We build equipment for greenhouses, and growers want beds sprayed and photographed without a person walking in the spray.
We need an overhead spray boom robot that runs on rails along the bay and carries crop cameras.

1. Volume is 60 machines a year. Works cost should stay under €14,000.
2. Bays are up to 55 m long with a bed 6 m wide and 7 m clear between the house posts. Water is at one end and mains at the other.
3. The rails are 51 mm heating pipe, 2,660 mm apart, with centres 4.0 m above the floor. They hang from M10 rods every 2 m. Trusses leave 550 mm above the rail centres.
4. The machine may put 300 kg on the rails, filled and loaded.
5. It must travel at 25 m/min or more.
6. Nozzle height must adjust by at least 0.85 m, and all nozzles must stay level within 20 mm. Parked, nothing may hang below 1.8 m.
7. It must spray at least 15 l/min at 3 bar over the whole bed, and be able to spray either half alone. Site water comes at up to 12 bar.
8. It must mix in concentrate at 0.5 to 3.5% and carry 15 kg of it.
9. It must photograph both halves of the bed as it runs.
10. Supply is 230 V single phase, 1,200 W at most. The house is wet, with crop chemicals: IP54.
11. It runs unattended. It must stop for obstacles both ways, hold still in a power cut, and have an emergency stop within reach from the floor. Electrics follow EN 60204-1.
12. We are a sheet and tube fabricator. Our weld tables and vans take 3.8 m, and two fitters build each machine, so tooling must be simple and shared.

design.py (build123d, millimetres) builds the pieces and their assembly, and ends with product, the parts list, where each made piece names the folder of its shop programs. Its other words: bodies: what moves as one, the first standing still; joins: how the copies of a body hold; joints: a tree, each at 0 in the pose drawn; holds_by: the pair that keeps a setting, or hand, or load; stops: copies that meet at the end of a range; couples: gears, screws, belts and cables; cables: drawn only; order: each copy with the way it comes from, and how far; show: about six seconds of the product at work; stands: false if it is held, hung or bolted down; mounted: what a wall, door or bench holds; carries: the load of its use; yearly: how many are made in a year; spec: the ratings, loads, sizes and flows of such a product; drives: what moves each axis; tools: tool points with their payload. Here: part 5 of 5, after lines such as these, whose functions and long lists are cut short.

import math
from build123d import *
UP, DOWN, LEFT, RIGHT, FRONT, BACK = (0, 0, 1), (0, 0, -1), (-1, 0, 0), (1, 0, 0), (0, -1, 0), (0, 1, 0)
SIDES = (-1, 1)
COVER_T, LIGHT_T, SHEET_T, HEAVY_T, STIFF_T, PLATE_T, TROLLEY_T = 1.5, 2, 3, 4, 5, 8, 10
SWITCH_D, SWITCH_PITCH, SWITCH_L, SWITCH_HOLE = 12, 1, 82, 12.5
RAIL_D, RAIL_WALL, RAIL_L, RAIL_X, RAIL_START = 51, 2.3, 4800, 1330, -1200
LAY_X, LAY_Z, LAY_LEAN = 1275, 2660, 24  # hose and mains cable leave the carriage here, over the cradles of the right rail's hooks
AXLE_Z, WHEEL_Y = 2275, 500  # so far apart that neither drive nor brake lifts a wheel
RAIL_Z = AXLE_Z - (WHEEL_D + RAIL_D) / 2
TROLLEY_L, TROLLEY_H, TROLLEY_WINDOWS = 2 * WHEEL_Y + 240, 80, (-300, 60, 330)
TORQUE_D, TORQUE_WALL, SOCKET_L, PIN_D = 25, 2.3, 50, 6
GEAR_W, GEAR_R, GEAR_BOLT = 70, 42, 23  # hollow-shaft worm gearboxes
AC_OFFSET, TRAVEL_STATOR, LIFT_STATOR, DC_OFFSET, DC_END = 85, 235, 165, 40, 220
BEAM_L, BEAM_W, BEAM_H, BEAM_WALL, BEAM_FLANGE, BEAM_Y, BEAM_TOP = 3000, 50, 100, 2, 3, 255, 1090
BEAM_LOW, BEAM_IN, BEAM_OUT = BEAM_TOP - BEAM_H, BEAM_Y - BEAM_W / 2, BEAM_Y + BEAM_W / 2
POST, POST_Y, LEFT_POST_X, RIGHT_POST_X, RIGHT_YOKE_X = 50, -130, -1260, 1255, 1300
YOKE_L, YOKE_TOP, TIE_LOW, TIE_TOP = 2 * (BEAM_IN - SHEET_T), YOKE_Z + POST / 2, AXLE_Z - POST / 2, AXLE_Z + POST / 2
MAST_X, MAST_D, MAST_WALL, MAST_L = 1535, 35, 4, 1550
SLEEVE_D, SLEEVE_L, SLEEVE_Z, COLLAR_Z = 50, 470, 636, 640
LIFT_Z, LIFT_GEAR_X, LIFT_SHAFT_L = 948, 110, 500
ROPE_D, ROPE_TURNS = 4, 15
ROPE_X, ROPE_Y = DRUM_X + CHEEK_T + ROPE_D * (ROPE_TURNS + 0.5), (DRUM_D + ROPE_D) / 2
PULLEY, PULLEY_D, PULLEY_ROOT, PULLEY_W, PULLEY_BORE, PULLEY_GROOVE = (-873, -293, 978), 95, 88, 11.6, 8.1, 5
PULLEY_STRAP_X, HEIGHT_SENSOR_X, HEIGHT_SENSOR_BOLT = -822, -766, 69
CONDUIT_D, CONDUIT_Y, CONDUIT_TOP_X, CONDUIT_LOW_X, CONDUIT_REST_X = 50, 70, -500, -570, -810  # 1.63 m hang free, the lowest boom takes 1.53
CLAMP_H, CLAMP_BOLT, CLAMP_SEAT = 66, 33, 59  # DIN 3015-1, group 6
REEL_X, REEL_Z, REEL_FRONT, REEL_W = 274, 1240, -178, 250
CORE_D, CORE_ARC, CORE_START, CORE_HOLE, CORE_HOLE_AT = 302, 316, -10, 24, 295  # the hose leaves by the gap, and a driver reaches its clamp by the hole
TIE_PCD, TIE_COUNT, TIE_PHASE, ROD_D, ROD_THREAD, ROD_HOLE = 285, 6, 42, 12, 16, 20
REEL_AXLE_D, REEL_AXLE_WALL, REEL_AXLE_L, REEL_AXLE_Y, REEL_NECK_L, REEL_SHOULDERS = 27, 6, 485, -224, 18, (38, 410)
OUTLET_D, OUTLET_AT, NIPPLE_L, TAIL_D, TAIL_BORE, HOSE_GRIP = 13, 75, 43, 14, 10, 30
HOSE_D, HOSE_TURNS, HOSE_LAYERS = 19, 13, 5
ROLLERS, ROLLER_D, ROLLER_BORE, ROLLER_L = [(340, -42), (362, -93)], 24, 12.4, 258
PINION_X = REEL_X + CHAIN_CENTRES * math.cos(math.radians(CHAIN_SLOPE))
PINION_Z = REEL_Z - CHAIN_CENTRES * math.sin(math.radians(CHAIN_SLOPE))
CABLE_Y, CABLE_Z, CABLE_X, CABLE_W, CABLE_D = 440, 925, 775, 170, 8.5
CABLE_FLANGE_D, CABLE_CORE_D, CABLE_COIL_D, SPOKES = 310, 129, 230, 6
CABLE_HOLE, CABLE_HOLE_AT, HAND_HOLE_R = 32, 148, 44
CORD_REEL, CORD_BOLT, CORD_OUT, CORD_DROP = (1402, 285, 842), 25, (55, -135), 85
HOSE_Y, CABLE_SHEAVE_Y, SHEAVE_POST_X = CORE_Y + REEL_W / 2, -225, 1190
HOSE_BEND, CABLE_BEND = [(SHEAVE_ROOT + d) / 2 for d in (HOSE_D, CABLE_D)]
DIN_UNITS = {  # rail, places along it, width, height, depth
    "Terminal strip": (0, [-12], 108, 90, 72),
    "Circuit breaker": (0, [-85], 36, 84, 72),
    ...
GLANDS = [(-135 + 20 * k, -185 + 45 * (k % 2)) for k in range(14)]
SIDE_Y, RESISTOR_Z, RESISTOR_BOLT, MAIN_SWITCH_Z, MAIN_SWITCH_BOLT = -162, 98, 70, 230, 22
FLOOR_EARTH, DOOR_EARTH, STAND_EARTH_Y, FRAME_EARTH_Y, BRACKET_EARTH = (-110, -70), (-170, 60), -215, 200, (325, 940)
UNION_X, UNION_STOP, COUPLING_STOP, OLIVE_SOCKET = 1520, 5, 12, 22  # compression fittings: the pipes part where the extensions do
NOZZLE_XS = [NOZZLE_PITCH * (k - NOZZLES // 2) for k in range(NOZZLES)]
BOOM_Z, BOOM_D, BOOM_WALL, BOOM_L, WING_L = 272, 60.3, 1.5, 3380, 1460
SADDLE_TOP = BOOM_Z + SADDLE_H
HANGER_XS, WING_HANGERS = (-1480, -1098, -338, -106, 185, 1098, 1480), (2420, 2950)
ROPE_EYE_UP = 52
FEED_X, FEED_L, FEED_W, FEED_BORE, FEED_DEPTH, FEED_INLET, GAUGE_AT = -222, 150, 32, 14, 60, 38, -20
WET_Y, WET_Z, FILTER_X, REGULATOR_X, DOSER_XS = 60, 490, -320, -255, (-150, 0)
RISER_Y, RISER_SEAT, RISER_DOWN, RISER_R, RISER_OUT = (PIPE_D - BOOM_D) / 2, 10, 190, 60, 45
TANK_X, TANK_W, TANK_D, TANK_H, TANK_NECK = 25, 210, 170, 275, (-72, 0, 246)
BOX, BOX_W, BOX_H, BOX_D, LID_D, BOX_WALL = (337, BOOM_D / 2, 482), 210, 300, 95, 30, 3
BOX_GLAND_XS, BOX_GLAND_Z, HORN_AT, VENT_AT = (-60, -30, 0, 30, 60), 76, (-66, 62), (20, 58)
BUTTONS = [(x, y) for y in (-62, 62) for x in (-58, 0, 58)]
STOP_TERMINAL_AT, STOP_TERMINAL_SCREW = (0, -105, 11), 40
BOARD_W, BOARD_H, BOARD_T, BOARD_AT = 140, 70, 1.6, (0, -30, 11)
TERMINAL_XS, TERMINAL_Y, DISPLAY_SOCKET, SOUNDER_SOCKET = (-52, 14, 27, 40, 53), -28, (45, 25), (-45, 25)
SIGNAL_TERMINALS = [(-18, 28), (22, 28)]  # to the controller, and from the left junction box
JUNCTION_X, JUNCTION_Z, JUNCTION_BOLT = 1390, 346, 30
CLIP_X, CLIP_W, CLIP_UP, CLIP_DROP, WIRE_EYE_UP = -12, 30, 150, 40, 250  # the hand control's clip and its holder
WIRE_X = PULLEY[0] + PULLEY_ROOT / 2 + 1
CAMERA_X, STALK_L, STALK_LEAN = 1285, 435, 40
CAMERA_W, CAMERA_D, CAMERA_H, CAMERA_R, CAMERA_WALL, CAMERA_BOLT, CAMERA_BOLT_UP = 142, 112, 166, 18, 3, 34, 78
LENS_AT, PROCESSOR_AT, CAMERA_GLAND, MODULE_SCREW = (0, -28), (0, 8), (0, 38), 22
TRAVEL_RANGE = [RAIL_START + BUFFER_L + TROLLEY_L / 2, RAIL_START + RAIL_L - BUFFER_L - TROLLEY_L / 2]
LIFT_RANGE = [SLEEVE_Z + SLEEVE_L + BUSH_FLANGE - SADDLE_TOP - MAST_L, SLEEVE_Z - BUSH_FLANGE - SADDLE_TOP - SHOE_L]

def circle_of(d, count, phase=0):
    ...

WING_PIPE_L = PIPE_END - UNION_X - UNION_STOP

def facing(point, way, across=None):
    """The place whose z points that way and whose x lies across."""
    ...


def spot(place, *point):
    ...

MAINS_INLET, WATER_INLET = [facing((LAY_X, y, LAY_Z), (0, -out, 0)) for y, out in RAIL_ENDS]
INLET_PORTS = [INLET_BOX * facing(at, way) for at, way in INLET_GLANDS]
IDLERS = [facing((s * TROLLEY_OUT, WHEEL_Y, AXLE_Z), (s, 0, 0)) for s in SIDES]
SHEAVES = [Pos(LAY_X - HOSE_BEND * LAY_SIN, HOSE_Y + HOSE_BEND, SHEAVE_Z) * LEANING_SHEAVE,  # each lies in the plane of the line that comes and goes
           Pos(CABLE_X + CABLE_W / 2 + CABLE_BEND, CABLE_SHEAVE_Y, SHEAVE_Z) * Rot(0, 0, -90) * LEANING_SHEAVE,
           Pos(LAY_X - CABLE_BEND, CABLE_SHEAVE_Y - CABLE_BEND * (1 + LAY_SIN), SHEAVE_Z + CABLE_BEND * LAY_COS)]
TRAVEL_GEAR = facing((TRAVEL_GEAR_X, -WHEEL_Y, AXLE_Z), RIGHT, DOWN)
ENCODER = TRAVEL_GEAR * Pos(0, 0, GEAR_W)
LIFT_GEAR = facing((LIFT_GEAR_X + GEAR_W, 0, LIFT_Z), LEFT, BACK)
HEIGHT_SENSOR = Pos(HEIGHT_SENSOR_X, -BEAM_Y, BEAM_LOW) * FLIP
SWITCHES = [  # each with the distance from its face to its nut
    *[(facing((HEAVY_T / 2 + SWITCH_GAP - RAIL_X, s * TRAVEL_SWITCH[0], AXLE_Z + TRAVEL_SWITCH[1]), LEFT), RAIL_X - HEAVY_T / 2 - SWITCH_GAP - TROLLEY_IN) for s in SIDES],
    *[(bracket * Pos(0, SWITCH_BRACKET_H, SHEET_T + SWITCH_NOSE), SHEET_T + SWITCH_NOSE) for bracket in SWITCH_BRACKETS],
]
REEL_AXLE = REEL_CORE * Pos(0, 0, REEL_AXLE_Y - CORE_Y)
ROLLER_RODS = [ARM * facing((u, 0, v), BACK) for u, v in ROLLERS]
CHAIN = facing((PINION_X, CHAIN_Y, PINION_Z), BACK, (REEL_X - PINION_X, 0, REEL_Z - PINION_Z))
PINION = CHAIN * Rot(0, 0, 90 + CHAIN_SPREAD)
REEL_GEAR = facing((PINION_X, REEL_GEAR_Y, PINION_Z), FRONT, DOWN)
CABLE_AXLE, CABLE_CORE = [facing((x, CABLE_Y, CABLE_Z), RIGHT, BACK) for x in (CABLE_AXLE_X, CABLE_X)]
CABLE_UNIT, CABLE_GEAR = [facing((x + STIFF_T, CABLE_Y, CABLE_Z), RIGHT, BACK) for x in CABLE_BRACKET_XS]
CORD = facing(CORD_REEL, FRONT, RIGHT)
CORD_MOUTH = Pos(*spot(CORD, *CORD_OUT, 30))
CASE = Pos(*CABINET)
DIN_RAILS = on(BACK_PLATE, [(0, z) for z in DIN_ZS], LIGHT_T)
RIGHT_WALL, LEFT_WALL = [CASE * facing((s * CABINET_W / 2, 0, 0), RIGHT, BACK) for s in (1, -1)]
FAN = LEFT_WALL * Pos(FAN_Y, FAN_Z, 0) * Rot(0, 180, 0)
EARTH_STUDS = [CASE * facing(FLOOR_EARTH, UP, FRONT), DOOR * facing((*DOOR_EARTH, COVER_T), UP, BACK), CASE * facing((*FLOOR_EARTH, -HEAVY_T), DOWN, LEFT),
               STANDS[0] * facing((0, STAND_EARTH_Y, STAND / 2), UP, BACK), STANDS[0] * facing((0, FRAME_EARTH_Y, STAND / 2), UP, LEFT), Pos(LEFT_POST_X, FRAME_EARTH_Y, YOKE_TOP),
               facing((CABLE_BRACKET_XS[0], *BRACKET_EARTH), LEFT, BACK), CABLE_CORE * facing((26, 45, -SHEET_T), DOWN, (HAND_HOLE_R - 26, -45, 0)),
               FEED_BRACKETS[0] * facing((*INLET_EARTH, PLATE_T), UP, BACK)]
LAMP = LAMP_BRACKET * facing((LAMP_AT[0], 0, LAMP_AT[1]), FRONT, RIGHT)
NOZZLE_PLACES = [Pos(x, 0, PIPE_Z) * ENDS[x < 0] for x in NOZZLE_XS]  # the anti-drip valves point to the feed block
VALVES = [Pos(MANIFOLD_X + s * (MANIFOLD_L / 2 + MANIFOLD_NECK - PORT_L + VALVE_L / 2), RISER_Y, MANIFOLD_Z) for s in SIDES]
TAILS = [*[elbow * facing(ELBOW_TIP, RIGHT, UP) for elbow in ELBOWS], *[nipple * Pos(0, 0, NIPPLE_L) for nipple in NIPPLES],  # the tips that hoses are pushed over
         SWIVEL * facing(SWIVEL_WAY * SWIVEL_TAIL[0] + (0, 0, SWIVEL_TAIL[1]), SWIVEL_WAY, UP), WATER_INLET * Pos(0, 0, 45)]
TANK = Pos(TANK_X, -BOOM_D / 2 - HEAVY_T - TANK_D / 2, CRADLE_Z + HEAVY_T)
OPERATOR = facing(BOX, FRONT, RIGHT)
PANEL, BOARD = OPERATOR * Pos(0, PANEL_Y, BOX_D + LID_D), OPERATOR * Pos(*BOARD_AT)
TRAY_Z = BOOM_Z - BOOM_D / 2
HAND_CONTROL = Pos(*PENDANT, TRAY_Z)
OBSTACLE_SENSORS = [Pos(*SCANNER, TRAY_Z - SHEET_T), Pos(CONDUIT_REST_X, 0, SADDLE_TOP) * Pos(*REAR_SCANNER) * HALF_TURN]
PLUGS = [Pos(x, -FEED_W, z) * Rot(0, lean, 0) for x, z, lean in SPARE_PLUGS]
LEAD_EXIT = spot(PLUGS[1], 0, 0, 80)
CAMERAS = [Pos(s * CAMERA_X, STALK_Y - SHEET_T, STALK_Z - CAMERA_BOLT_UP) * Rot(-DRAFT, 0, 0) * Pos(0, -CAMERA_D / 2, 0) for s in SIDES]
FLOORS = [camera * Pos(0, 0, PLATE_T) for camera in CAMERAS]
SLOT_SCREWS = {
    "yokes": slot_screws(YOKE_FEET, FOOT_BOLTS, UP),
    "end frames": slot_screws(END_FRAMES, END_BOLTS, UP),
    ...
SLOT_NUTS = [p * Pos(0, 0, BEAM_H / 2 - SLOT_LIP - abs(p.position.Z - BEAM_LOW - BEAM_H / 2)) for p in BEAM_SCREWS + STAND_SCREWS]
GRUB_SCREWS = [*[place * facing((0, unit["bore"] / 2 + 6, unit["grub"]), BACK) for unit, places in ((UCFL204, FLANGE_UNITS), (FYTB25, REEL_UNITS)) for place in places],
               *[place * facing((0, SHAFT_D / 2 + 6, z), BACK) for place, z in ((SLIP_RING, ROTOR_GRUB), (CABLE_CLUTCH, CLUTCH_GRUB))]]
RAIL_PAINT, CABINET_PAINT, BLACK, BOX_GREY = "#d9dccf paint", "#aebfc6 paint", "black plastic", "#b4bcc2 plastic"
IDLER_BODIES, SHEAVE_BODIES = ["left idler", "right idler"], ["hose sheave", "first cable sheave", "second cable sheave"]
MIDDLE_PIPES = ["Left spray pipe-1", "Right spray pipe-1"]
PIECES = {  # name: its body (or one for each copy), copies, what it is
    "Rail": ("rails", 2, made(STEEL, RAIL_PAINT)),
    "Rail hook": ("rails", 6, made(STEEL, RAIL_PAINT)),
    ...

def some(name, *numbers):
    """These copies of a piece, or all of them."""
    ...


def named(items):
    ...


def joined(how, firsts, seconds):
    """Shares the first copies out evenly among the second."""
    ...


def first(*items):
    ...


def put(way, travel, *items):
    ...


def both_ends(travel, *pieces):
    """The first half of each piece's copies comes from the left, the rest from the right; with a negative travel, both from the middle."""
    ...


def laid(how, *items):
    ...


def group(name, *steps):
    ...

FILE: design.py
def beam_screws(job):
    jobs = [name for name, places in SLOT_SCREWS.items() for _ in places]
    return some("Beam screw, thread lock", *[k for k, name in enumerate(jobs, 1) if name == job])


def gearbox_screws(seat):
    return some("Gearbox screw, thread lock")[4 * seat:4 * seat + 4]


def way_of(place, *way):
    return tuple(Vector(spot(place, *way)) - place.position)


def grub_screws(*numbers):  # each is tightened, with thread lock, once its shaft is in
    return [put(way_of(GRUB_SCREWS[k - 1], *UP), 10, f"Grub screw-{k}") for k in numbers]


def hose_clamps(*numbers):
    return [put(way_of(TAILS[k - 1], *UP), HOSE_GRIP, f"Hose clamp-{k}") for k in numbers]


def earth_point(k):
    return [put(way_of(EARTH_STUDS[k - 1], *UP), 30, f"Earth {part}-{k}") for part in ("stud", "lug", "washer", "nut")]


def hinge(name, at, axis):
    return {"name": name, "type": "hinge", "on": "carriage", "moves": name, "at": list(at), "axis": list(axis)}


def run(body, radius, *corners):
    """Straight lengths of cable with a bend of that radius at each corner."""
    corners = [Vector(c) for c in corners]
    ways = [(b - a).normalized() for a, b in zip(corners, corners[1:])]
    through = [(corners[0], ways[0])]
    for before, corner, after, u, v in zip(corners, corners[1:], corners[2:], ways, ways[1:]):
        room = [(corner - end).length * (0.98 if end in (corners[0], corners[-1]) else 0.49) for end in (before, after)]
        back = min(radius * math.tan(math.radians(u.get_angle(v) / 2)), *room)
        middle = [(corner + (v - u).normalized() * back * math.tan(math.radians(u.get_angle(v) / 4)), (u + v).normalized())] if u.get_angle(v) > 95 else []
        through += [(corner - u * back, u), *middle, (corner + v * back, v)]
    return [[body, list(p), list(way)] for p, way in through + [(corners[-1], ways[-1])]]


def cable(d, body, *corners, finish="black rubber"):
    return {"d": d, "finish": finish, "through": run(body, 3.6 * d, *corners)}


def from_cabinet(k, z):
    """From the terminal strip down through gland k to that height."""
    x, y, _ = spot(CASE, *GLANDS[k])
    start = device("Terminal strip", 0, GLANDS[k][0] / 4, 15 * (k % 3 - 1))
    return [start, (x, y, start[2]), (x, y, z)]


def device(name, copy=0, x=0, z=0):
    rail, xs, _, _, deep = DIN_UNITS[name]
    return spot(DIN_RAILS[rail], xs[copy] + x, z, deep)


def wire(start, end, y):
    return cable(3, "carriage", start, (start[0], y, start[2]), (end[0], y, end[2]), end, finish="#27408b plastic")


def leftward(lane):
    z = BEAM_TOP - 12 - 11 * lane
    return [*from_cabinet(2 * lane + 1, z), (-1100 if lane < 6 else -700, -210, z)]


def up_the_post(lane, top):
    y, x = -80 + 12 * lane, LEFT_POST_X + 15 - 11 * lane
    return [*leftward(lane), (-1222, y, leftward(lane)[-1][2]), (-1222, y, 1200), (x, -99, 1340), (x, -99, top)]


def behind_the_beam(lane, x):
    start, z = from_cabinet(2 * lane, BEAM_TOP + 14), BEAM_LOW + 20 + 14 * lane
    return [*start, (start[0][0], 325, BEAM_TOP + 14), (start[0][0] + 110, 288, z), (x, 288, z)]


def conduit(y):
    high, low = BEAM_LOW - SHEET_T - CLAMP_H / 2, SADDLE_TOP + PLATE_T + CLAMP_H / 2
    return [["carriage", [-440, y, high], LEFT], ["carriage", [-540, y, high], LEFT], ["boom", [-1130, y, 690], (-0.87, 0, -0.5)], ["boom", [-1240, y, 535], DOWN],
            ["boom", [-1070, y, low], RIGHT], ["boom", [CONDUIT_LOW_X + 25, y, low], RIGHT]]


def through_conduit(d, y, above, below):
    way = conduit(CONDUIT_Y + y)
    lead_in, lead_out = Vector(way[0][1]) + (50, 0, 0), Vector(way[-1][1]) + (25, 0, 0)
    return {"d": d, "finish": "black rubber", "through": run("carriage", 3.6 * d, *above, lead_in, way[0][1])[:-1] + way + run("boom", 3.6 * d, way[-1][1], lead_out, *below)[1:]}


def from_box(k, z):
    """From the valve board's terminals down through gland k to that height."""
    x, y, _ = spot(OPERATOR, BOX_GLAND_XS[k], 0, BOX_GLAND_Z)
    start = spot(BOARD, TERMINAL_XS[k], TERMINAL_Y, BOARD_T)
    return [start, (x, y, start[2] - 20), (x, y, z)]


def tail(k, out):
    """A hose's end on its tail, and a point that far beyond the tip."""
    return [spot(TAILS[k], 0, 0, z) for z in (-HOSE_GRIP, out)]


def plug_lead(plug, x, z):
    """From the left junction box along the boom to a point over the plug."""
    return [(x, -41, JUNCTION_Z - 40), (x, -41, z), (-1280, -41, z), (-1200, -34, z), (spot(plug, 0, 0, 95)[0], -34, z)]


def lug(k, out):
    """An earth wire's end in its lug, and a point that far beyond it."""
    return [spot(EARTH_STUDS[k], 21.5 + x, 0, 2) for x in (0, out)]


def arc(body, place, r, *angles):
    """Along a circle about that place's z axis."""
    turns = [place * Rot(0, 0, angle) for angle in angles]
    return [[body, spot(turn, r, 0, 0), way_of(turn, 0, math.copysign(1, angles[1] - angles[0]), 0)] for turn in turns]


def inlet(k, z):
    return spot(INLET_PORTS[k], 0, 0, z)


def in_box(x, *corners):
    """Cores that leave their cable's sheath at the gland at x."""
    return cable(3, "boom", *[spot(OPERATOR, *p) for p in ((x, -BOX_H / 2, BOX_GLAND_Z), (x, 18 - BOX_H / 2, BOX_GLAND_Z), *corners)])


COIL_R, FIRST_TURN_R, NIPPLE_TIP = CORE_D / 2 + (HOSE_LAYERS - 0.5) * HOSE_D, (CORE_D + HOSE_D) / 2, REEL_AXLE_D / 2 + NIPPLE_L
LEAD_OUT_R = (FIRST_TURN_R ** 2 - NIPPLE_TIP ** 2) / (2 * FIRST_TURN_R)  # one bend of 70 takes the hose from its nipple onto the core
LEAD_OUT_END = math.degrees(math.atan2(LEAD_OUT_R, NIPPLE_TIP))
HOSE_OFF = 52  # the angle at which it leaves the full drum for the upper roller
ROLLER_BEND = facing(spot(ROLLER_RODS[0], 0, 0, HOSE_Y + BEAM_IN), BACK, RIGHT) * Pos(Vector((ROLLER_D + HOSE_D) / 2 - HOSE_BEND + 0.5, 0).rotate(Axis.Z, (LAY_LEAN + HOSE_OFF) / 2))
SPRAY_RUN, SPRAY_DROP = 2000, -520
RUN_TURNS = {name: round(math.degrees(SPRAY_RUN / r)) for name, r in zip(("hose drum", "cable drum", *SHEAVE_BODIES), (-COIL_R, CABLE_COIL_D / 2, -HOSE_BEND, CABLE_BEND, -CABLE_BEND))}

product = {
    "name": "Greenhouse overhead rail spray boom robot with crop cameras",
    "yearly": 60,
    "pieces": {name: what if "bought" in what else {"folder": name.lower().replace(" ", "_").replace("-", "_"), **what} for name, (_, _, what) in PIECES.items()},
    "bodies": {body: [copy for name, (where, count, _) in PIECES.items() for copy, its in zip(some(name), [where] * count if isinstance(where, str) else where) if its == body]
               for body in ("rails", "carriage", "boom", "drive axle", *IDLER_BODIES, *SHEAVE_BODIES, "lift shaft", "wire pulley", "hose drum", "reel pinion", "upper roller", "lower roller", "cable drum", "service plug", "hanging plug")},
    "stands": False,
    "mounted": some("Rail hook"),
    "joins": [
        # MIG welds on the rails and the cabinet; TIG welds in stainless steel, pickled with paste where the frame is too long for the bath
        *joined("weld", "Rail hook", "Rail"), *joined("weld", "End plate", "Stop spigot"), *joined("weld", "Switch flag", some("End plate", 1, 2)), *joined("weld", "Feed bracket", some("End plate", 3, 4)),
        *joined("weld", named(["Trolley plate", "Left post", "Right post", "Motor plate", "Sheave plate", "Sheave post"]), "Top tie"),
        *joined("weld", "Sheave pad", "Sheave post"), *joined("weld", "Post socket", "Left post"),
        *joined("weld", named(["Right post", "Knee plate"]), "Post knee"), *joined("weld", "Knee plate", "Post stub"), *joined("weld", named(["Left post", "Post stub"]), "Yoke"),
        *joined("weld", "Yoke foot", "Yoke"),
        *joined("weld", "End frame", "Mast sleeve"), *joined("weld", "Sleeve collar", "Mast sleeve"), *joined("weld", "Screw boss", "Mast sleeve"),
        *joined("weld", "Brace", "Sleeve collar"), *joined("weld", "Brace", "Brace foot"),
        *joined("weld", "Rope guard", "End frame"), *joined("weld", "Switch bracket", ["End frame-1", "Sleeve collar-1"]),
        *joined("weld", named(["Axle plug", "Hose nipple-1", "Reel hub"]), "Reel axle"), *joined("weld", "Cable flange-1", "Cable axle"), *joined("weld", "Cable flange", "Cable core"),
        *joined("weld", "Stand upright", "Stand tube"), *joined("weld", named(["Cabinet roof", "Gland plate"]), "Cabinet shell"),
        *joined("weld", named(["Cabinet shell", "Cabinet roof", "Gland plate"]), "Door frame"), *joined("weld", "Door boss", named(["Door frame", "Cabinet roof"])),
        *joined("weld", "Earth stud", named(["Gland plate", "Cabinet door", "Gland plate", "Stand tube-1", "Stand tube-1", "Yoke-1", "Cable reel bracket-1", "Cable flange-1", "Feed bracket-1"])),
        *joined("weld", named(["Knob boss", "Saddle", "Rope lug", "Tank cradle", "Box plate", "Junction plate", "Control tray", "Feed lug", some("Pipe hanger")[:len(HANGER_XS)]]), "Boom tube"),
        *joined("weld", "Boom spigot", "Boom extension"), *joined("weld", some("Pipe hanger")[len(HANGER_XS):], "Boom extension"),
        *joined("weld", named(["Mast shoe", "Camera stalk", "Conduit shelf"]), "Saddle"), *joined("weld", "Camera plate", "Camera stalk"), *joined("weld", "Mast cap", "Mast"),
        *joined("weld", named(["Manifold", "Hose nipple-2", "Tank cradle"]), "Riser"), *joined("weld", "Doser bar", "Tank cradle"),
        *joined("weld", "Lift flag", "Saddle-1"), *joined("weld", "Control holder", "Control tray"),
        # Rubber, and press fits
        *joined("overmould", "Drive tyre", "Drive wheel"), *joined("overmould", "Idler tyre", "Idler wheel"), *joined("snap", "Core grommet", "Cable core"),
        *joined("press", "Idler bearing outer ring", "Idler wheel"), *joined("press", "Clinch nut", "Mounting plate"),
        # Spring pins and ribbed plugs are oversize as sold, and are drawn plain, as they sit
        *joined("press", "Spring pin", named(["Travel tube", "Lift tube"])),
        *joined("press", "Tube plug", named(["Stand tube", "Stand tube", "Stand upright"])), *joined("press", "Boom end cap", "Boom extension"),
        # The compression fittings' nuts draw olives tight on the pipes, and come off again
        *[join for fitting, pipes in (("Pipe cap", ["Wing pipe"]), ("Pipe union", ["Wing pipe"]), ("Pipe union", MIDDLE_PIPES), ("Stud coupling", MIDDLE_PIPES)) for join in joined("crimp", fitting, named(pipes))],
        *joined("clamp", "Travel encoder hub", "Long drive shaft"),
        *[join for name, (rail, *_) in DIN_UNITS.items() for join in joined("clamp", name, f"DIN rail-{rail + 1}")],
        *[[clamp, (some("Wing pipe") if abs(x) > UNION_X else MIDDLE_PIPES)[x > FEED_X], "clamp"] for clamp, x in zip(some("Nozzle clamp"), NOZZLE_XS)],
        # Wound on, stuck on and strapped down
        *joined("linked", "Lift rope", "Lift drum"),
        *joined("glue", "Door gasket", "Cabinet door"), *joined("rests", "Tank", "Tank cradle"), *joined("tie", "Tank strap", "Tank"),
        *joined("rests", "Hand control", "Control tray"), *joined("tie", "Cable tie", "Boom tube"),
    ],
    "joints": [
        # The range is that of one length of rail; on site, hose and cable reach 60 m
        {"name": "travel", "type": "slide", "on": "rails", "moves": "carriage", "at": [RAIL_X, 0, RAIL_Z], "axis": BACK, "range": TRAVEL_RANGE},
        {"name": "lift", "type": "slide", "on": "carriage", "moves": "boom", "at": [MAST_X, 0, SLEEVE_Z], "axis": UP, "range": LIFT_RANGE},
        hinge("hose drum", (REEL_X, 0, REEL_Z), FRONT),
        hinge("cable drum", CABLE_CORE.position, RIGHT),
        hinge("drive axle", (0, -WHEEL_Y, AXLE_Z), LEFT),
        hinge("lift shaft", (0, 0, LIFT_Z), RIGHT),
        hinge("reel pinion", CHAIN.position, FRONT),
        *[hinge(name, idler.position, LEFT) for name, idler in zip(IDLER_BODIES, IDLERS)],
        *[hinge(name, sheave.position, way_of(sheave, *UP)) for name, sheave in zip(SHEAVE_BODIES, SHEAVES)],
        *[hinge(name, place.position, BACK) for name, place in zip(("upper roller", "lower roller"), ROLLER_RODS)],
        hinge("wire pulley", PULLEY, FRONT),
        # Down to the ground; the rest of its 5 m is drawn out sideways, and the reel's own ratchet holds it
        {"name": "service cord", "type": "cord", "on": "carriage", "moves": "service plug", "at": CORD_MOUTH.position, "axis": DOWN, "range": [0, 2300], "holds_by": "hand"},
        {"name": "plug lead", "type": "cord", "on": "boom", "moves": "hanging plug", "at": LEAD_EXIT, "axis": DOWN, "range": [-40, 0], "holds_by": "hand"},
    ],
    # A limit switch trips before each stop: 230 before on the rails, 25 or more on the lift, which runs on 15 at most.
    "stops": [
        {"joint": "travel", "at": TRAVEL_RANGE[0], "between": ["Trolley plate-1", "Buffer-1"]},
        {"joint": "travel", "at": TRAVEL_RANGE[1], "between": ["Trolley plate-1", "Buffer-2"]},
        {"joint": "lift", "at": LIFT_RANGE[0], "between": ["Mast cap-1", "Slide bush-2"]},
        {"joint": "lift", "at": LIFT_RANGE[1], "between": ["Mast shoe-1", "Slide bush-1"]},
    ],
    # Each reel's motor winds a little faster than the carriage runs, and stands while it pays out: either way its clutch slips and sets the pull,
    # 125 to 180 N on the hose and 36 to 58 N on the cable. Hose, cable and height wire turn sheaves, rollers and pulley, which have no couple
    "couples": [
        {"follows": "drive axle", "drive": "travel", "between": ["Drive tyre-1", "Rail-1"], "friction": True},
        {"follows": "left idler", "drive": "travel", "between": ["Idler tyre-1", "Rail-1"], "friction": True},
        {"follows": "right idler", "drive": "travel", "between": ["Idler tyre-2", "Rail-2"], "friction": True},
        {"follows": "lift shaft", "drive": "lift", "ratio": math.degrees(1 / ROPE_Y), "cable": True},
        {"follows": "reel pinion", "drive": "hose drum", "between": ["Clutch sprocket-1", "Reel sprocket-1"], "belt": "Chain-1"},
    ],
    "drives": [
        {"joint": "travel", "by": ["Travel gearmotor-1", "Travel gearmotor output-1"], "rated": 600, "peak": 900, "speed": 488, "brake": True},
        {"joint": "lift", "by": ["Lift gearmotor-1", "Lift gearmotor output-1"], "rated": 2000, "peak": 3000, "speed": 73, "brake": True},
        {"joint": "hose drum", "by": ["Reel gearmotor-1", "Reel gearmotor output-1"], "rated": 29, "peak": 29, "speed": 178},  # what the slip clutch passes
        {"joint": "cable drum", "by": ["Reel gearmotor-2", "Reel gearmotor output-2"], "rated": 4, "peak": 4, "speed": 450},  # what the slip clutch passes
    ],
    "tools": [{"on": "Tank cradle-1", "at": TANK.position, "payload_kg": 15}],
    # 230 V 10 A: site supply, inlet box with its residual current trip, cable reel, slip ring, main switch, breaker; two poles of the contactor feed
    #   both inverters (3.5 A each), which feed the travel and lift motors and their brakes by one 9 mm cable each. Each inverter's chopper has
    #   its own element of the braking resistor, by a lead of its own.
    # Earth: from the inlet box to the rail's feed bracket and, by the reeling cable's third core, to the cable drum, the slip ring's case and its
    #   bracket; from the earth terminals to the motors, the cabinet, its door, its stand and the hanger frame.
    # 24 V 40 A: power supply. Through a contactor pole and a wire each, both reel drivers (15 A peak), and their motors and encoders by one 9 mm cable each.
    #   Through the fuse module (7 A in all): controller, safety relay, fan, lamp, service cord and, by way of the conduit, the boom (3 A).
    # Controller inputs: travel encoder, height sensor and four limit switches, each by a sensor cable of its own, and both obstacle sensors by the
    #   boom's cable. Each limit switch also takes its direction's enable from its inverter. If the height sensor lags the lift motor, a rope is slack,
    #   and the lift stops; if the encoder lags the travel motor, the travel stops.
    # Boom, 14 cores: the valve board drives both section valves and the sounder, and passes 24 V on to the display with its buttons and to the junction
    #   boxes, which feed cameras, hand control, obstacle sensors and accessory plugs. It takes RS-485 to the display and on to the hand control, and the
    #   obstacle sensors' outputs back, over the left junction box's cable. The two channels of the emergency stop and the stop button lie in series
    #   over the stop terminals, and run to the safety relay, which opens the contactor.
    # Most cable ties and the ropes' thimbles are left out
    # Water comes from one end of the bay and mains from the other. Hose and cable rise to sheaves above the carriage, which lay them into the cradles
    # of the right rail's hooks and pick them up again; over this one length of rail they hang free. They and the conduit's loop are drawn to stretch
    "cables": [
        # water
        {"d": HOSE_D, "finish": "black rubber", "through": [
            *run("rails", 0, *tail(9, 20)), *arc("carriage", SHEAVES[0], HOSE_BEND + 0.5, 90, 60, 30, 0),
            *arc("carriage", ROLLER_BEND, HOSE_BEND, LAY_LEAN, HOSE_OFF), *arc("carriage", facing((REEL_X, HOSE_Y, REEL_Z), BACK, RIGHT), COIL_R, HOSE_OFF, HOSE_OFF + 6)]},
        {"d": HOSE_D, "finish": "black rubber", "through": [
            run("hose drum", 0, *tail(6, 0))[0], *arc("hose drum", REEL_AXLE * Pos(NIPPLE_TIP, -LEAD_OUT_R, OUTLET_AT), LEAD_OUT_R, 90, 60, 30, 0, -25, -LEAD_OUT_END)]},
        through_conduit(HOSE_D, -7, [*tail(8, 180), (-60, 200, 1112), (-270, 80, 1065)], tail(0, 72)[::-1]),
        {"d": CONDUIT_D, "finish": "black rubber", "through": conduit(CONDUIT_Y)},
        cable(HOSE_D, "boom", *tail(1, 105), *tail(7, 65)[::-1]),
        cable(HOSE_D, "boom", *tail(2, 60), (-470, 20, 390), (-460, 60, 320), *tail(4, 95)[::-1]),
        cable(HOSE_D, "boom", *tail(3, 25), (-74, -4, 440), (-62, 62, 335), *tail(5, 90)[::-1]),
        *[cable(8, "boom", spot(TANK, TANK_NECK[0], y, 20), spot(TANK, TANK_NECK[0], y, 292), (-125 - y, -70, 550), (-125 - y, -48, 400), (-118 - y, 15, 355), (x / 2 - 40, 105, 330),
                (x / 2 - 40, 110, 270), (x, WET_Y, 270), (x, WET_Y, WET_Z - 175), finish="#d8d8d0 plastic") for x, y in zip(DOSER_XS, (7, -7))],
        # lift ropes, height wire and service cord
        *[{"d": ROPE_D, "finish": "grey plastic", "through": [["lift shaft", (s * ROPE_X, 0, LIFT_Z + ROPE_Y), BACK], ["carriage", (s * ROPE_X, ROPE_Y, LIFT_Z), DOWN],
                                                              ["boom", (s * ROPE_X, ROPE_Y, BOOM_Z + ROPE_EYE_UP + 14), DOWN]]} for s in SIDES],
        {"d": 2, "finish": BLACK, "through": [["carriage", (HEIGHT_SENSOR_X - 54, PULLEY[1] + 1.2, PULLEY[2] - 45), LEFT],
                                             *[["carriage", (PULLEY[0] + x, PULLEY[1] + 1.2 - 0.8 * k, PULLEY[2] - z), (-z, 0, -x)] for k, (x, z) in enumerate(circle_of(PULLEY_ROOT + 2, 4, 90))],
                                             ["boom", (WIRE_X, PULLEY[1], TRAY_Z + WIRE_EYE_UP + 7), DOWN]]},
        {"d": 5, "finish": "black rubber", "through": [["carriage", CORD_MOUTH.position, DOWN], ["service plug", spot(CORD_MOUTH, 0, 0, -CORD_DROP), DOWN]]},

        # mains
        {"d": CABLE_D, "finish": "black rubber", "through": [
            *run("rails", 3.6 * CABLE_D, inlet(0, -12), (*inlet(0, 0)[:2], LAY_Z), spot(MAINS_INLET, 0, 0, 130)), *arc("carriage", SHEAVES[2], CABLE_BEND + 0.5, 0, 30, 60, 90),
            *arc("carriage", SHEAVES[1], CABLE_BEND + 0.5, 90, 60, 30, 0), *arc("carriage", CABLE_CORE * Pos(0, 0, CABLE_W / 2), (CABLE_COIL_D - CABLE_D) / 2, LAY_LEAN, 15)]},
        cable(CABLE_D, "cable drum", CABLE_AXLE.position, *[spot(CABLE_CORE, *p) for p in ((0, 0, 60), (21, -54, CABLE_HOLE_AT), (68, 6, CABLE_HOLE_AT))]),
        cable(CABLE_D, "carriage", *behind_the_beam(1, 640), (700, CABLE_Y, 1024), (700, CABLE_Y, CABLE_Z + 27)),
        # carriage
        cable(9, "carriage", *up_the_post(0, 1980), (-1185, -92, 2060), spot(TRAVEL_GEAR, 165, AC_OFFSET, -120), spot(TRAVEL_GEAR, 165, AC_OFFSET, -60)),
        cable(6, "carriage", *up_the_post(1, 2220), (ENCODER.position.X + 18, -99, 2220), spot(ENCODER, 55, 110, 18), spot(ENCODER, 0, 26, 18)),
        *[cable(5, "carriage", *up_the_post(lane, TIE_TOP + 14), (up_the_post(lane, 0)[-1][0], s * (WHEEL_Y - 60), TIE_TOP + 14), Vector(spot(SWITCHES[s > 0][0], 0, 0, -SWITCH_L - 45)) - (0, s * 50, 0),
                *[spot(SWITCHES[s > 0][0], 0, 0, -SWITCH_L - z) for z in (45, 0)]) for lane, s in zip((2, 3), SIDES)],
        cable(5, "carriage", *leftward(4), (-1300, 40, 1005), (-1385, 40, 1040), *[spot(SWITCHES[2][0], 0, 0, -SWITCH_L - z) for z in (40, 0)]),
        cable(5, "carriage", *leftward(5), (-1150, 195, 1020), (-1200, 221, 944), (-1440, 64, 710), (-1500, 155, 665), *[spot(SWITCHES[3][0], 0, 0, -SWITCH_L - z) for z in (45, 0)]),
        cable(6, "carriage", *leftward(6), (HEIGHT_SENSOR_X, -195, 950), spot(HEIGHT_SENSOR, 0, -20, 40)),
        cable(9, "carriage", *behind_the_beam(0, PINION_X + DC_OFFSET), (PINION_X + DC_OFFSET, 288, PINION_Z - 150), spot(REEL_GEAR, 150, DC_OFFSET, -3)),
        cable(9, "carriage", *behind_the_beam(2, CABLE_GEAR.position.X + GEAR_W / 2), spot(CABLE_GEAR, 150, DC_OFFSET + 80, 35), spot(CABLE_GEAR, 150, DC_OFFSET + 38, 35)),
        cable(6, "carriage", *behind_the_beam(3, 1335), spot(CORD, -67, 0, -45), spot(CORD, -67, 0, 0)),
        cable(9, "carriage", *from_cabinet(8, 1104), (-549, 190, 1104), (-450, 220, 1050), (150, 220, 1050), spot(LIFT_GEAR, 165, -30, -35), spot(LIFT_GEAR, 165, AC_OFFSET - 42, -35)),
        cable(5, "carriage", *from_cabinet(12, 1104), (-469, -170, 1104), (-430, -150, 1060), (-230, -170, 1070), spot(LAMP, 0, 0, -55), spot(LAMP, 0, 0, 0)),
        through_conduit(10, 12, [*from_cabinet(10, 1104), (-509, 130, 1104), (-330, 130, 1020), (-300, 82, 951)], [(-440, 125, 320), (150, 125, 260), (277, 60, 226), *from_box(0, 226)[::-1]]),
        # in the cabinet
        *[cable(3, "carriage", start, (start[0], y, start[2]), spot(RIGHT_WALL, SIDE_Y, z, -40), spot(RIGHT_WALL, SIDE_Y, z, 0)) for start, y, z in (
            (device("Terminal strip", 0, 48, 24), -262, MAIN_SWITCH_Z - 2), (device("Circuit breaker", 0, 0, 25), -270, MAIN_SWITCH_Z + 2),
            (device("Inverter", 0, 25, -30), -258, RESISTOR_Z - 2), (device("Inverter", 1, 25, -30), -250, RESISTOR_Z + 2))],
        cable(3, "carriage", device("Terminal strip", 0, -48, 24), (-634, -215, 1275), (-755, -235, 1366), spot(FAN, 0, 0, -30), spot(FAN, 0, 0, 0)),
        *[wire(device(*a), device(*b), y) for a, b, y in (
            (("Circuit breaker", 0, 8, -20), ("Drive contactor", 0, -12, -20), -195), (("Circuit breaker", 0, -8, 10), ("Power supply", 0, -40, -40), -280),
            (("Drive contactor", 0, -16, 20), ("Inverter", 0, 20, -40), -240), (("Drive contactor", 0, -6, 20), ("Inverter", 1, -20, -40), -244),
            (("Power supply", 0, -20, -40), ("Drive contactor", 0, 6, 6), -256), (("Power supply", 0, 0, -40), ("Drive contactor", 0, 16, 6), -262),
            (("Drive contactor", 0, 6, 20), ("Reel driver", 0, 0, -10), -232), (("Drive contactor", 0, 16, 20), ("Reel driver", 1, 0, -10), -250),
            (("Power supply", 0, 20, -40), ("Fuse module", 0, 0, 20), -232), (("Fuse module", 0, 4, -20), ("Controller", 0, -20, -20), -190),
            (("Fuse module", 0, -4, -20), ("Terminal strip", 0, 40, 6), -180), (("Controller", 0, 0, -24), ("Terminal strip", 0, 48, -24), -200),
            (("Safety relay", 0, 0, -10), ("Drive contactor", 0, 8, -12), -215), (("Safety relay", 0, 0, -24), ("Terminal strip", 0, -40, -6), -210),
            (("Reel driver", 0, 0, -24), ("Terminal strip", 0, -36, 27), -228), (("Reel driver", 1, 0, -24), ("Terminal strip", 0, 36, 27), -228),
            (("Inverter", 0, 0, -44), ("Terminal strip", 0, -20, 27), -236), (("Inverter", 1, 0, -44), ("Terminal strip", 0, 0, 27), -236))],
        *[cable(4, body, *corners, finish="#9ab52a plastic") for body, *corners in (  # earth wires; the door's is long enough to set it aside
            ["carriage", *lug(0, 40), (-626, -200, 1224), device("Terminal strip", 0, -40, -27)],
            ["carriage", *lug(1, 30), (-540, -282, 1228), (-540, -240, 1290), (-634, -240, 1290), (-634, -190, 1236), device("Terminal strip", 0, -48, -15)],
            ["carriage", *lug(2, 45), *lug(3, 45)[::-1]], ["carriage", *lug(4, 45), *lug(5, 45)[::-1]],
            ["carriage", *lug(6, 16), (700, 385, BRACKET_EARTH[1]), (700, CABLE_Y - 22, BRACKET_EARTH[1])],
            ["cable drum", *lug(7, 27), *[spot(CABLE_CORE, x, y, 40) for x, y in ((HAND_HOLE_R, 0), (0, 5))], spot(CABLE_AXLE, 0, 5, 0)],
            ["rails", *lug(8, 15), inlet(1, 45), inlet(1, -12)])],
        # boom
        cable(6, "boom", *from_box(1, 266), (205, -46, 266), (165, -20, 400), (160, -20, 580), (60, RISER_Y, 665), spot(VALVES[1], 31, 0, 80)),
        cable(6, "boom", *from_box(2, 256), (195, -46, 256), (155, -30, 400), (150, -40, 580), (50, -56, 660), (-230, -56, 660), spot(VALVES[0], 31, 0, 80)),
        *[cable(7, "boom", *from_box(k, 224), (BOX[0] + BOX_GLAND_XS[k], 60, 224), (BOX[0] + s * 160, 36, BOOM_Z), (s * (JUNCTION_X + 10), 36, BOOM_Z), (s * (JUNCTION_X + 10), 36, JUNCTION_Z + 28),
                (s * (JUNCTION_X + 10), -BOOM_D / 2 - HEAVY_T, JUNCTION_Z + 28)) for k, s in zip((3, 4), SIDES)],
        *[in_box(x, (x / 3, STOP_TERMINAL_AT[1], 52), (x / 3, STOP_TERMINAL_AT[1], 31)) for x in BOX_GLAND_XS[::3]],  # the stop circuit
        *[in_box(x, *[Vector(*terminal, z) + BOARD_AT for z in (40, BOARD_T)]) for x, terminal in zip(BOX_GLAND_XS[::3], SIGNAL_TERMINALS)],  # hand control and obstacle sensors
        cable(3, "boom", spot(PANEL, *BUTTONS[0], -27), spot(PANEL, *BUTTONS[0], -45), *[spot(OPERATOR, -10, STOP_TERMINAL_AT[1], z) for z in (52, 31)]),
        cable(3, "boom", spot(BOARD, *DISPLAY_SOCKET, BOARD_T), spot(BOARD, *DISPLAY_SOCKET, 45), spot(PANEL, 20, 0, -50), spot(PANEL, 20, 0, -21)),
        cable(3, "boom", spot(BOARD, *SOUNDER_SOCKET, BOARD_T), spot(BOARD, *SOUNDER_SOCKET, 51), spot(OPERATOR, HORN_AT[0], 100, HORN_AT[1]), spot(OPERATOR, HORN_AT[0], BOX_H / 2 - 12, HORN_AT[1])),
        *[cable(1.5, "boom", *[spot(PANEL, u + 3 * s, v, w) for u, v, w in ((x, y, -27), (x, y, -42), (x / 2, y / 3, -42), (x / 2, y / 3, -21))], finish=colour)
          for x, y in BUTTONS[1:] for s, colour in zip(SIDES, ("red plastic", BLACK))],
        *[cable(9, "boom", (s * (JUNCTION_X - 72), -61, 350), (s * (CAMERA_X - 10), -61, 361), (s * (CAMERA_X - 10), -188, 512), *[spot(camera, *CAMERA_GLAND, z) for z in (-72, 45)],
                spot(camera, 0, PROCESSOR_AT[1] + 14, 85)) for s, camera in zip(SIDES, CAMERAS)],
        *[cable(3, "boom", spot(floor, *LENS_AT, 78), spot(floor, *LENS_AT, 125), spot(floor, -20, PROCESSOR_AT[1], 125), spot(floor, -20, PROCESSOR_AT[1], 105)) for floor in FLOORS],
        *[cable(2, "boom", spot(floor, 0, 0, CAMERA_H - PLATE_T - 15), spot(floor, 0, 0, 134), spot(floor, 15, PROCESSOR_AT[1], 120), spot(floor, 15, PROCESSOR_AT[1], 105)) for floor in FLOORS],
        cable(5, "boom", *plug_lead(PLUGS[0], -1385, BOOM_Z + 3), spot(PLUGS[0], 0, 0, 95), PLUGS[0].position),
        {"d": 5, "finish": "black rubber", "through": run("boom", 18, *plug_lead(PLUGS[1], -1405, BOOM_Z - 3), LEAD_EXIT) + [["hanging plug", PLUGS[1].position, DOWN]]},
        {"d": 8, "finish": "black rubber", "through": run("boom", 75, spot(HAND_CONTROL, 50, 10, 60), (-770, -330, 285), (-765, -310, -35), (-930, -290, -35), (-925, -200, 205), (-1340, -65, 240), (-1340, -65, JUNCTION_Z - 40))},
        {"d": 6, "finish": "black rubber", "through": run("boom", 58, spot(OBSTACLE_SENSORS[0], 0, 20, -88), (-895, -310, -18), (-775, -290, -18), (-790, -200, 208), (-1000, -90, 208), (-1365, -50, 250), (-1365, -50, JUNCTION_Z - 40))},
        cable(6, "boom", spot(OBSTACLE_SENSORS[1], 73, 20, -60), (-1020, 44, BOOM_Z), (15 - JUNCTION_X, 44, BOOM_Z), (15 - JUNCTION_X, 44, JUNCTION_Z + 28), (15 - JUNCTION_X, -BOOM_D / 2 - HEAVY_T, JUNCTION_Z + 28)),
    ],
    "order": [
        first("Rail hook"), put(UP, 60, "Rail"),
        *[group(f"end stop {k}", first(f"End plate-{k}"), put(way, 30, f"Stop spigot-{k}"), put(UP, 80, f"Switch flag-{k}"), put(way, 30, f"Buffer-{k}")) for k, way in ((1, BACK), (2, FRONT))],
        *[group(f"end stop {k}", first(f"End plate-{k}"), put(way, 30, f"Stop spigot-{k}"), put(UP, 40, f"Feed bracket-{k - 2}"), put(way, 60, f"Buffer-{k}", inlet))
          for k, way, inlet in ((3, BACK, "Cable grip"), (4, FRONT, "Inlet hose tail"))],
        *[group(f"idler {k}", first(f"Idler wheel-{k}"), laid("poured", f"Idler tyre-{k}"),
                *[put(way, 70, f"Idler bearing inner ring-{n}", f"Idler bearing outer ring-{n}") for n in (2 * k - 1, 2 * k)], put(way, 30, f"Bore circlip-{k}"))
          for k, way in enumerate((LEFT, RIGHT), 1)],
        *[group(f"wheel {k}", first(f"Drive wheel-{k}"), laid("poured", f"Drive tyre-{k}")) for k in (1, 2)],
        group("hanger frame",
              first("Top tie"), put(DOWN, 40, "Left post", "Right post"), put(FRONT, 40, "Motor plate", "Post socket"), *both_ends(40, "Trolley plate"), put(UP, 40, "Sheave plate", "Sheave post"), put(UP, 40, "Sheave pad"),
              put(DOWN, 40, "Post knee"), put(DOWN, 40, "Knee plate"), put(DOWN, 40, "Post stub"), put(DOWN, 40, "Yoke"), put(BACK, 40, some("Yoke foot", 1, 3)), put(FRONT, 40, some("Yoke foot", 2, 4)), *earth_point(6),
              *[put(way_of(sheave, *way), 60, f"{name}-{k}") for k, sheave in enumerate(SHEAVES, 1) for name, way in (("Sheave", UP), ("Sheave pin", UP), ("Sheave nut", DOWN), ("Keeper screw, thread lock", DOWN))],
              put(RIGHT, 60, "Flange bearing-1", "Flange bearing inner ring-1"), put(LEFT, 60, "Flange bearing-2", "Flange bearing inner ring-2"),
              *both_ends(-40, "Axle bearing washer"), *both_ends(-40, "Axle bearing screw"),
              put(LEFT, 610, "Long drive shaft"), put(DOWN, 30, "Key-3"), put(RIGHT, 220, "Travel gearmotor", "Travel gearmotor output"), put(LEFT, 30, gearbox_screws(0)),
              put(RIGHT, 140, "Travel encoder", "Travel encoder hub"), put(RIGHT, 50, gearbox_screws(5)),
              {"put": ["Travel tube-1"], "path": [[SOCKET_L + 5, 0, 0], [0, 0, -150]]},
              put(RIGHT, 60, "Flange bearing-6", "Flange bearing inner ring-6"), put(RIGHT, 50, some("Bearing bolt", 5, 6)), put(LEFT, 40, some("Bearing nut", 7, 8)),
              put(RIGHT, 500, "Short drive shaft"), put(DOWN, 40, some("Spring pin", 1, 2)), *grub_screws(1, 2, 6),
              *both_ends(80, some("Circlip", 4, 6)), put(DOWN, 30, some("Key", 1, 2)), put(LEFT, 80, "@wheel 1"), put(RIGHT, 80, "@wheel 2"), *both_ends(20, some("Circlip", 3, 5)),
              *both_ends(40, "Idler axle"), *both_ends(-40, "Idler nut"), put(LEFT, 70, "@idler 1"), put(RIGHT, 70, "@idler 2"), *both_ends(30, some("Circlip", 1, 2)),
              put(RIGHT, 60, some("Limit switch", 1, 2)), put(RIGHT, 70, some("Switch nut", 1, 2)), put(LEFT, 40, some("Switch nut", 5, 6)),
              *both_ends(-70, "Anti-derail hook"), *both_ends(-30, "Hook screw, thread lock")),
        put(FRONT, TROLLEY_L - RAIL_START, "@hanger frame"), *[put(FRONT if k % 2 else BACK, 100, f"@end stop {k}") for k in (1, 2, 3, 4)], *both_ends(-80, "Stop bolt"), *both_ends(30, "Stop nut"),
        *earth_point(9), put(FRONT, 30, "Inlet box"), put(BACK, 30, "Inlet screw"), put(UP, 30, "Inlet gland-1"), put(DOWN, 30, some("Inlet gland", 2, 3)),
        put(DOWN, 60, "Cross beam"),
        *[put((s, 0, 0), BEAM_L / 2 + 20, some("Slot nut", *[k for k, p in enumerate(SLOT_NUTS, 1) if s * p.position.X > 0])) for s in SIDES],
        put(UP, 30, beam_screws("yokes")), put(DOWN, 20, "Hose keeper", "Conduit bar"), put(DOWN, 30, beam_screws("cross straps")),
        group("lift drive", first("Lift shaft"), put(BACK, 30, "Key-4"), put(RIGHT, 170, "Lift gearmotor", "Lift gearmotor output"), put(LEFT, 380, "Lift bracket"), put(LEFT, 60, gearbox_screws(1)),
              *both_ends(70, "Lift tube"), *both_ends(70, "Lift drum"), put(FRONT, 40, some("Spring pin", 3, 4, 5, 6)), laid("wound", "Lift rope")),
        put(DOWN, 100, "@lift drive"), put(DOWN, 30, beam_screws("lift")),
        *[step for k, out, inward in ((1, LEFT, RIGHT), (2, RIGHT, LEFT)) for step in (
            group(f"end {k}", first(f"End frame-{k}"), put(out, 40, f"Mast sleeve-{k}"), put(DOWN, 30, f"Sleeve collar-{k}"), put(UP, 20, some("Brace", 2 * k - 1, 2 * k)), put(UP, 20, some("Brace foot", 2 * k - 1, 2 * k)),
                  put(inward, 30, some("Rope guard", 2 * k - 1, 2 * k)), *([put(UP, 30, "Switch bracket-1"), put(DOWN, 30, "Switch bracket-2")] if k == 1 else []),
                  put(BACK, 20, some("Screw boss", 2 * k - 1, 2 * k)), put(DOWN, 60, f"Slide bush-{2 * k - 1}"), put(UP, 60, f"Slide bush-{2 * k}"), put(BACK, 20, some("Bush screw", 2 * k - 1, 2 * k)),
                  put(inward, 50, f"Flange bearing-{k + 2}", f"Flange bearing inner ring-{k + 2}"), put(inward, 50, some("Bearing bolt", 2 * k - 1, 2 * k)), put(out, 60, some("Bearing nut", 2 * k - 1, 2 * k))),
            put(out, 450, f"@end {k}"))],
        put(UP, 30, beam_screws("end frames")), put(DOWN, 30, beam_screws("braces")), *grub_screws(3, 4),
        put(UP, 30, "Switch nut-7"), put(RIGHT, 100, "Limit switch-3"), put(RIGHT, 80, "Switch nut-3"), put(BACK, 100, "Limit switch-4"), put(FRONT, 20, "Switch nut-8"), put(BACK, 80, "Switch nut-4"),
        group("reel drum", first("Reel axle"), put(FRONT, 20, "Axle plug"), put(way_of(REEL_AXLE, 1, 0, 0), 20, "Hose nipple-1"), put(FRONT, 80, "Reel hub-1"), put(BACK, 280, "Reel hub-2"), *hose_clamps(7),
              put(FRONT, 80, "Reel flange-1"), put(FRONT, 70, "Hub screw, thread lock"), put(BACK, 40, "Tie rod"), put(FRONT, 30, some("Flange screw, thread lock")[:TIE_COUNT]), put(BACK, 300, "Reel core"),
              put(BACK, 300, "Hose coil"),
              put(BACK, 280, "Reel flange-2"), put(BACK, 30, some("Flange screw, thread lock")[TIE_COUNT:]), put(BACK, 280, "Sprocket spacer"), put(BACK, 220, "Reel sprocket"), put(BACK, 100, "Sprocket screw")),
        *[group(f"roller {k}", first(f"Roller rod-{k}"), put(BACK, 280, f"Guide roller-{k}")) for k in (1, 2)],
        group("front pedestal", first("Guide arm"), put(DOWN, 120, "@roller 1"), put(DOWN, 60, "@roller 2"), put(FRONT, 30, some("Roller screw, thread lock", 1, 2)), put(BACK, 30, some("Roller screw, thread lock", 3, 4)),
              put(BACK, 30, "Reel pedestal-1"), put(BACK, 40, "Reel bearing-1", "Reel bearing inner ring-1"), put(FRONT, 50, some("Reel bolt", 1, 2)), put(BACK, 40, some("Reel nut", 1, 2)), *grub_screws(7)),
        group("rear pedestal", first("Reel pedestal-2"), put(FRONT, 40, "Reel bearing-2", "Reel bearing inner ring-2"),
              put(BACK, 50, some("Reel bolt", 3, 4)), put(FRONT, 40, some("Reel nut", 3, 4)), *grub_screws(8)),
        group("hose reel", first("@reel drum"), put(FRONT, 330, "@front pedestal"), put(BACK, 100, "@rear pedestal"),
              put(BACK, 30, "Swivel washer"), put(BACK, 40, "Swivel body", "Swivel spindle"), put(BACK, 70, "Torque pin"), put(FRONT, 20, "Torque pin nut")),
        group("reel drive", first("Pinion shaft-1"), put(way_of(PINION, 1, 0, 0), 30, some("Key", 5, 6)), put(BACK, 100, "Reel gearmotor-1", "Reel gearmotor output-1"), put(BACK, 20, "Circlip-7"),
              put(BACK, 30, "Reel motor bracket"), put(BACK, 30, gearbox_screws(2)), put(FRONT, 80, "Chain guard"), put(FRONT, 80, gearbox_screws(4)), put(FRONT, 80, "Clutch sprocket"),
              put(way_of(PINION, 0, 1, 0), 40, "Clutch set screw")),
        {"put": ["@reel drive"], "path": [[0, 0, 2], [0, -20, 0], [0, 0, 400]]}, put(UP, 30, beam_screws("reel drive")),
        put(way_of(CHAIN, *RIGHT), 300, "@hose reel"), put(UP, 30, beam_screws("pedestals")), laid("threaded", "Chain"),
        group("cable reel", first("Cable axle"), put(LEFT, 110, "Cable flange-1"), put(RIGHT, 300, "Cable core"), put(RIGHT, 120, "Cable flange-2"), put(BACK, 20, "Core grommet"),
              *earth_point(8), laid("wound", "Cable coil"), put(RIGHT, 20, "Cable clutch"), put(RIGHT, 50, "Clutch screw, thread lock")),
        group("slip ring side", first("Cable reel bracket-1"), *earth_point(7), put(RIGHT, 50, "Flange bearing-5", "Flange bearing inner ring-5"), put(LEFT, 30, "Slip ring case", "Slip ring rotor"),
              put(RIGHT, 50, "Slip ring bolt"), put(LEFT, 60, some("Bearing nut", 5, 6))),
        group("motor side", first("Pinion shaft-2"), put(BACK, 30, some("Key", 7, 8)), put(RIGHT, 100, "Reel gearmotor-2", "Reel gearmotor output-2"), put(RIGHT, 20, "Circlip-8"),
              put(LEFT, 70, "Cable reel bracket-2"), put(LEFT, 70, gearbox_screws(3))),
        group("cable reel unit", first("@cable reel"), put(LEFT, 120, "@slip ring side"), put(RIGHT, 120, "@motor side"), *grub_screws(5, 9, 10)),
        put(DOWN, 200, "@cable reel unit"), put(DOWN, 30, beam_screws("cable reel")),
        put(UP, 30, "Lamp bracket"), put(FRONT, 70, "Pulley bracket"), put(UP, 30, beam_screws("fittings above")),
        put(DOWN, 20, "Height sensor", "Cord reel bracket"), put(DOWN, 30, beam_screws("fittings below")),
        put(FRONT, 40, "Warning lamp", "Wire pulley"), put(BACK, 30, "Lamp screw"), put(FRONT, 40, "Pulley screw"), put(BACK, 20, "Pulley nut"),
        put(DOWN, 40, "Conduit clamp-1"), put(DOWN, 90, some("Conduit screw", 1, 2)), put(UP, 30, "Conduit nut"),
        put(DOWN, 200, "Service cord reel", "Service cord reel cover"), put(BACK, 30, "Cord reel screw, thread lock"), put(DOWN, 40, "Service plug"),
        *[group(f"stand {k}", first(f"Stand tube-{k}"), put(UP, 30, f"Stand upright-{k}"), *(earth_point(4) + earth_point(5) if k == 1 else []),
                put(FRONT, 30, f"Tube plug-{k}"), put(BACK, 30, f"Tube plug-{k + 2}"), put(UP, 30, f"Tube plug-{k + 4}")) for k in (1, 2)],
        group("door", first("Cabinet door"), *earth_point(2), put(BACK, 50, "Door gasket")),
        group("back plate", first("Mounting plate"), put(BACK, 20, "Clinch nut")),
        group("cabinet", first("Gland plate"), put(UP, 30, "Cabinet shell"), put(UP, 30, "Cabinet roof"), put(DOWN, 30, some("Door boss", 3, 4)), put(FRONT, 30, "Door frame"),
              put(FRONT, 40, some("Door boss", 1, 2)), *earth_point(1), *earth_point(3), put(DOWN, 30, "Exhaust filter"), put(UP, 30, "Exhaust screw"),
              put(RIGHT, 30, "Braking resistor", "Main switch"), put(LEFT, 30, "Filter fan"), put(LEFT, 30, some("Wall screw", 1, 2, 3, 4)), put(RIGHT, 30, some("Wall screw", 5, 6)), put(DOWN, 30, "Cabinet gland"),
              put(BACK, 30, "@stand 1"), put(BACK, 30, "@stand 2"), put(BACK, 70, "Cabinet bolt"), put(FRONT, 40, "Sealing washer"), put(FRONT, 40, "Spacer sleeve"),
              {"put": ["@back plate"], "path": [[0, -120, 0], [0, 0, 7], [0, -140, 0]]}, put(FRONT, 30, "Cabinet nut"), put(FRONT, 240, "DIN rail"), put(FRONT, 30, "DIN rail screw, thread lock"),
              *[{"put": some(name), "path": [[0, -20, 0], [0, 0, 10], [0, -220, 0]]} for name in DIN_UNITS], put(FRONT, 50, "@door"), put(UP, 20, "Door screw"), put(FRONT, 30, "Door wing screw")),
        put(UP, 120, "@cabinet"), put(UP, 45, "Stand screw, thread lock"),
        *[group(f"extension {k}", first(f"Boom extension-{k}"), put(way, 170, f"Boom spigot-{k}"), put(DOWN, 30, some("Pipe hanger", *[len(HANGER_XS) + 2 * k - n for n in (0, 1)])), put((-way[0], 0, 0), 30, f"Boom end cap-{k}"))
          for k, way in ((1, RIGHT), (2, LEFT))],
        *[group(f"camera {k}", first(f"Camera floor-{k}"), put(UP, 30, f"Camera module-{k}", f"Camera processor-{k}"), put(DOWN, 20, some("Module screw")[4 * k - 4:4 * k], f"Camera gland-{k}")) for k in (1, 2)],
        group("lid", first("Key panel"), put(FRONT, 50, "Push button", "Stop button", "Display"), put(BACK, 50, "Panel gasket"), put(BACK, 50, "Operator box lid"), put(FRONT, 20, "Panel screw")),
        group("dosing line", first("Doser body-2"), put(LEFT, 30, "Doser body-1"), put(UP, 30, "Doser bell"), put(UP, 30, "Doser bleed cap"),
              put(LEFT, 30, "Pressure regulator"), put(LEFT, 30, "Water filter"), *both_ends(30, some("Elbow hose tail", 1, 2))),
        group("riser", first("Riser"), put(UP, 30, "Manifold"), put(RIGHT, 30, "Hose nipple-2"), *hose_clamps(8)),
        group("feed", first("Feed block"), *both_ends(30, "Stud coupling")),
        group("spray boom",
              first("Boom tube"), put(UP, 40, "Saddle", "Knob boss", "Rope lug"), put(UP, 30, "Mast shoe", "Lift flag", "Camera stalk", "Conduit shelf"), put(FRONT, 30, "Camera plate", "Junction plate", "Tank cradle"),
              put(BACK, 30, "Box plate", "Doser bar"), put(DOWN, 30, "Control tray", "Feed lug", some("Pipe hanger")[:len(HANGER_XS)]), put(UP, 30, "Control holder"), put(BACK, 40, "@riser"),
              put(DOWN, 40, "@feed"), put(BACK, 30, "Feed screw, thread lock"), put(LEFT, 1250, "Left spray pipe"), put(RIGHT, 1700, "Right spray pipe"), *both_ends(30, "Pipe union"),
              put(LEFT, 200, "@extension 1"), put(RIGHT, 200, "@extension 2"), put(UP, 30, "Star knob"), *both_ends(WING_PIPE_L, "Wing pipe"),
              *both_ends(30, "Pipe cap"), put(DOWN, 30, "Nozzle body", "Pressure gauge"), {"put": some("Nozzle clamp"), "path": [[0, 0, 12], [0, 80, 0]]}, put(DOWN, 60, "Nozzle screw"), put(DOWN, 30, "Nozzle tip"),
              *both_ends(30, "Section valve", "Section valve coil"), *both_ends(30, some("Elbow hose tail", 3, 4)), put(BACK, 30, some("Elbow hose tail", 5, 6)),
              put(BACK, 140, "@dosing line"), put(BACK, 30, "Doser screw"), *hose_clamps(1, 2, 3, 4, 5, 6),
              put(FRONT, 40, "Operator box", "Junction box"), put(BACK, 30, "Box screw", "Junction screw"), put(DOWN, 14, "Box gland"), put(UP, 30, "Sounder", "Box vent"),
              put(FRONT, 120, "Valve board", "Stop terminals"), put(FRONT, 30, "Board screw"), put(FRONT, 50, "@lid"), put(FRONT, 40, "Lid screw"),
              put(DOWN, 30, "Obstacle sensor"), put(UP, 30, "Tray screw"), put(UP, 280, "Hand control", "Hand control screen", "Emergency stop"),
              put(FRONT, 30, "Camera shell"), put(BACK, 30, "Camera bolt"), put(FRONT, 20, "Camera washer"), put(FRONT, 20, "Camera nut"),
              put(way_of(CAMERAS[0], *UP), 30, "Aerial"), put(way_of(CAMERAS[0], *DOWN), 170, "Aerial nut"),
              *[put(way_of(CAMERAS[0], *DOWN), 130, f"@camera {k}") for k in (1, 2)], *both_ends(30, some("Floor screw", 1, 2, 5, 6, 3, 4, 7, 8)),
              put(UP, 30, "Conduit clamp-2"), put(UP, 90, some("Conduit screw", 3, 4)),
              {"put": ["Tank-1", "Tank cap-1"], "path": [[0, 0, 82], [0, -220, 0]]}, laid("tied", "Tank strap", "Cable tie")),
        put(DOWN, 200, "@spray boom"),
        *[step for k in (1, 2) for step in (group(f"mast {k}", first(f"Mast-{k}"), put(UP, 20, f"Mast cap-{k}")), put(UP, 820, f"@mast {k}"))],
        put(BACK, 70, "Mast bolt"), put(FRONT, 30, "Mast nut"), put(DOWN, 40, "Accessory plug"), *hose_clamps(9, 10),
    ],
    "show": [
        {"light": True, "seconds": 0.3},
        {"move": {"lift": SPRAY_DROP, "wire pulley": round(math.degrees(2 * SPRAY_DROP / PULLEY_ROOT))}, "seconds": 1.5},
        {"move": {"travel": SPRAY_RUN, **RUN_TURNS}, "seconds": 2.5},
        {"move": {"lift": 0, "wire pulley": 0}, "seconds": 1.2},
        {"move": {"travel": 0, **dict.fromkeys(RUN_TURNS, 0)}, "seconds": 2},
    ],
    "carries": [{"on": ["Tank cradle-1"], "newtons": 150}],
    # The site's spray pump gives up to 12 bar; the regulator and its relief valve keep dosers, valves and nozzles under the 6 bar that they bear. Pipe threads go in with sealant.
    "spec": {"grams": 265000, "volts": 230, "watts": 1200, "ip": 54, "use": "greenhouse, wet", "loads": [{"in": "Reel axle-1", "bar": 12}],
             "flows": [{"of": "water", "bar": 6, "in": tail(k, -15)[1], "out": spot(nozzle, 0, 0, -40), "bore": 3} for k, nozzle in ((4, NOZZLE_PLACES[0]), (5, NOZZLE_PLACES[-1]))]},
}
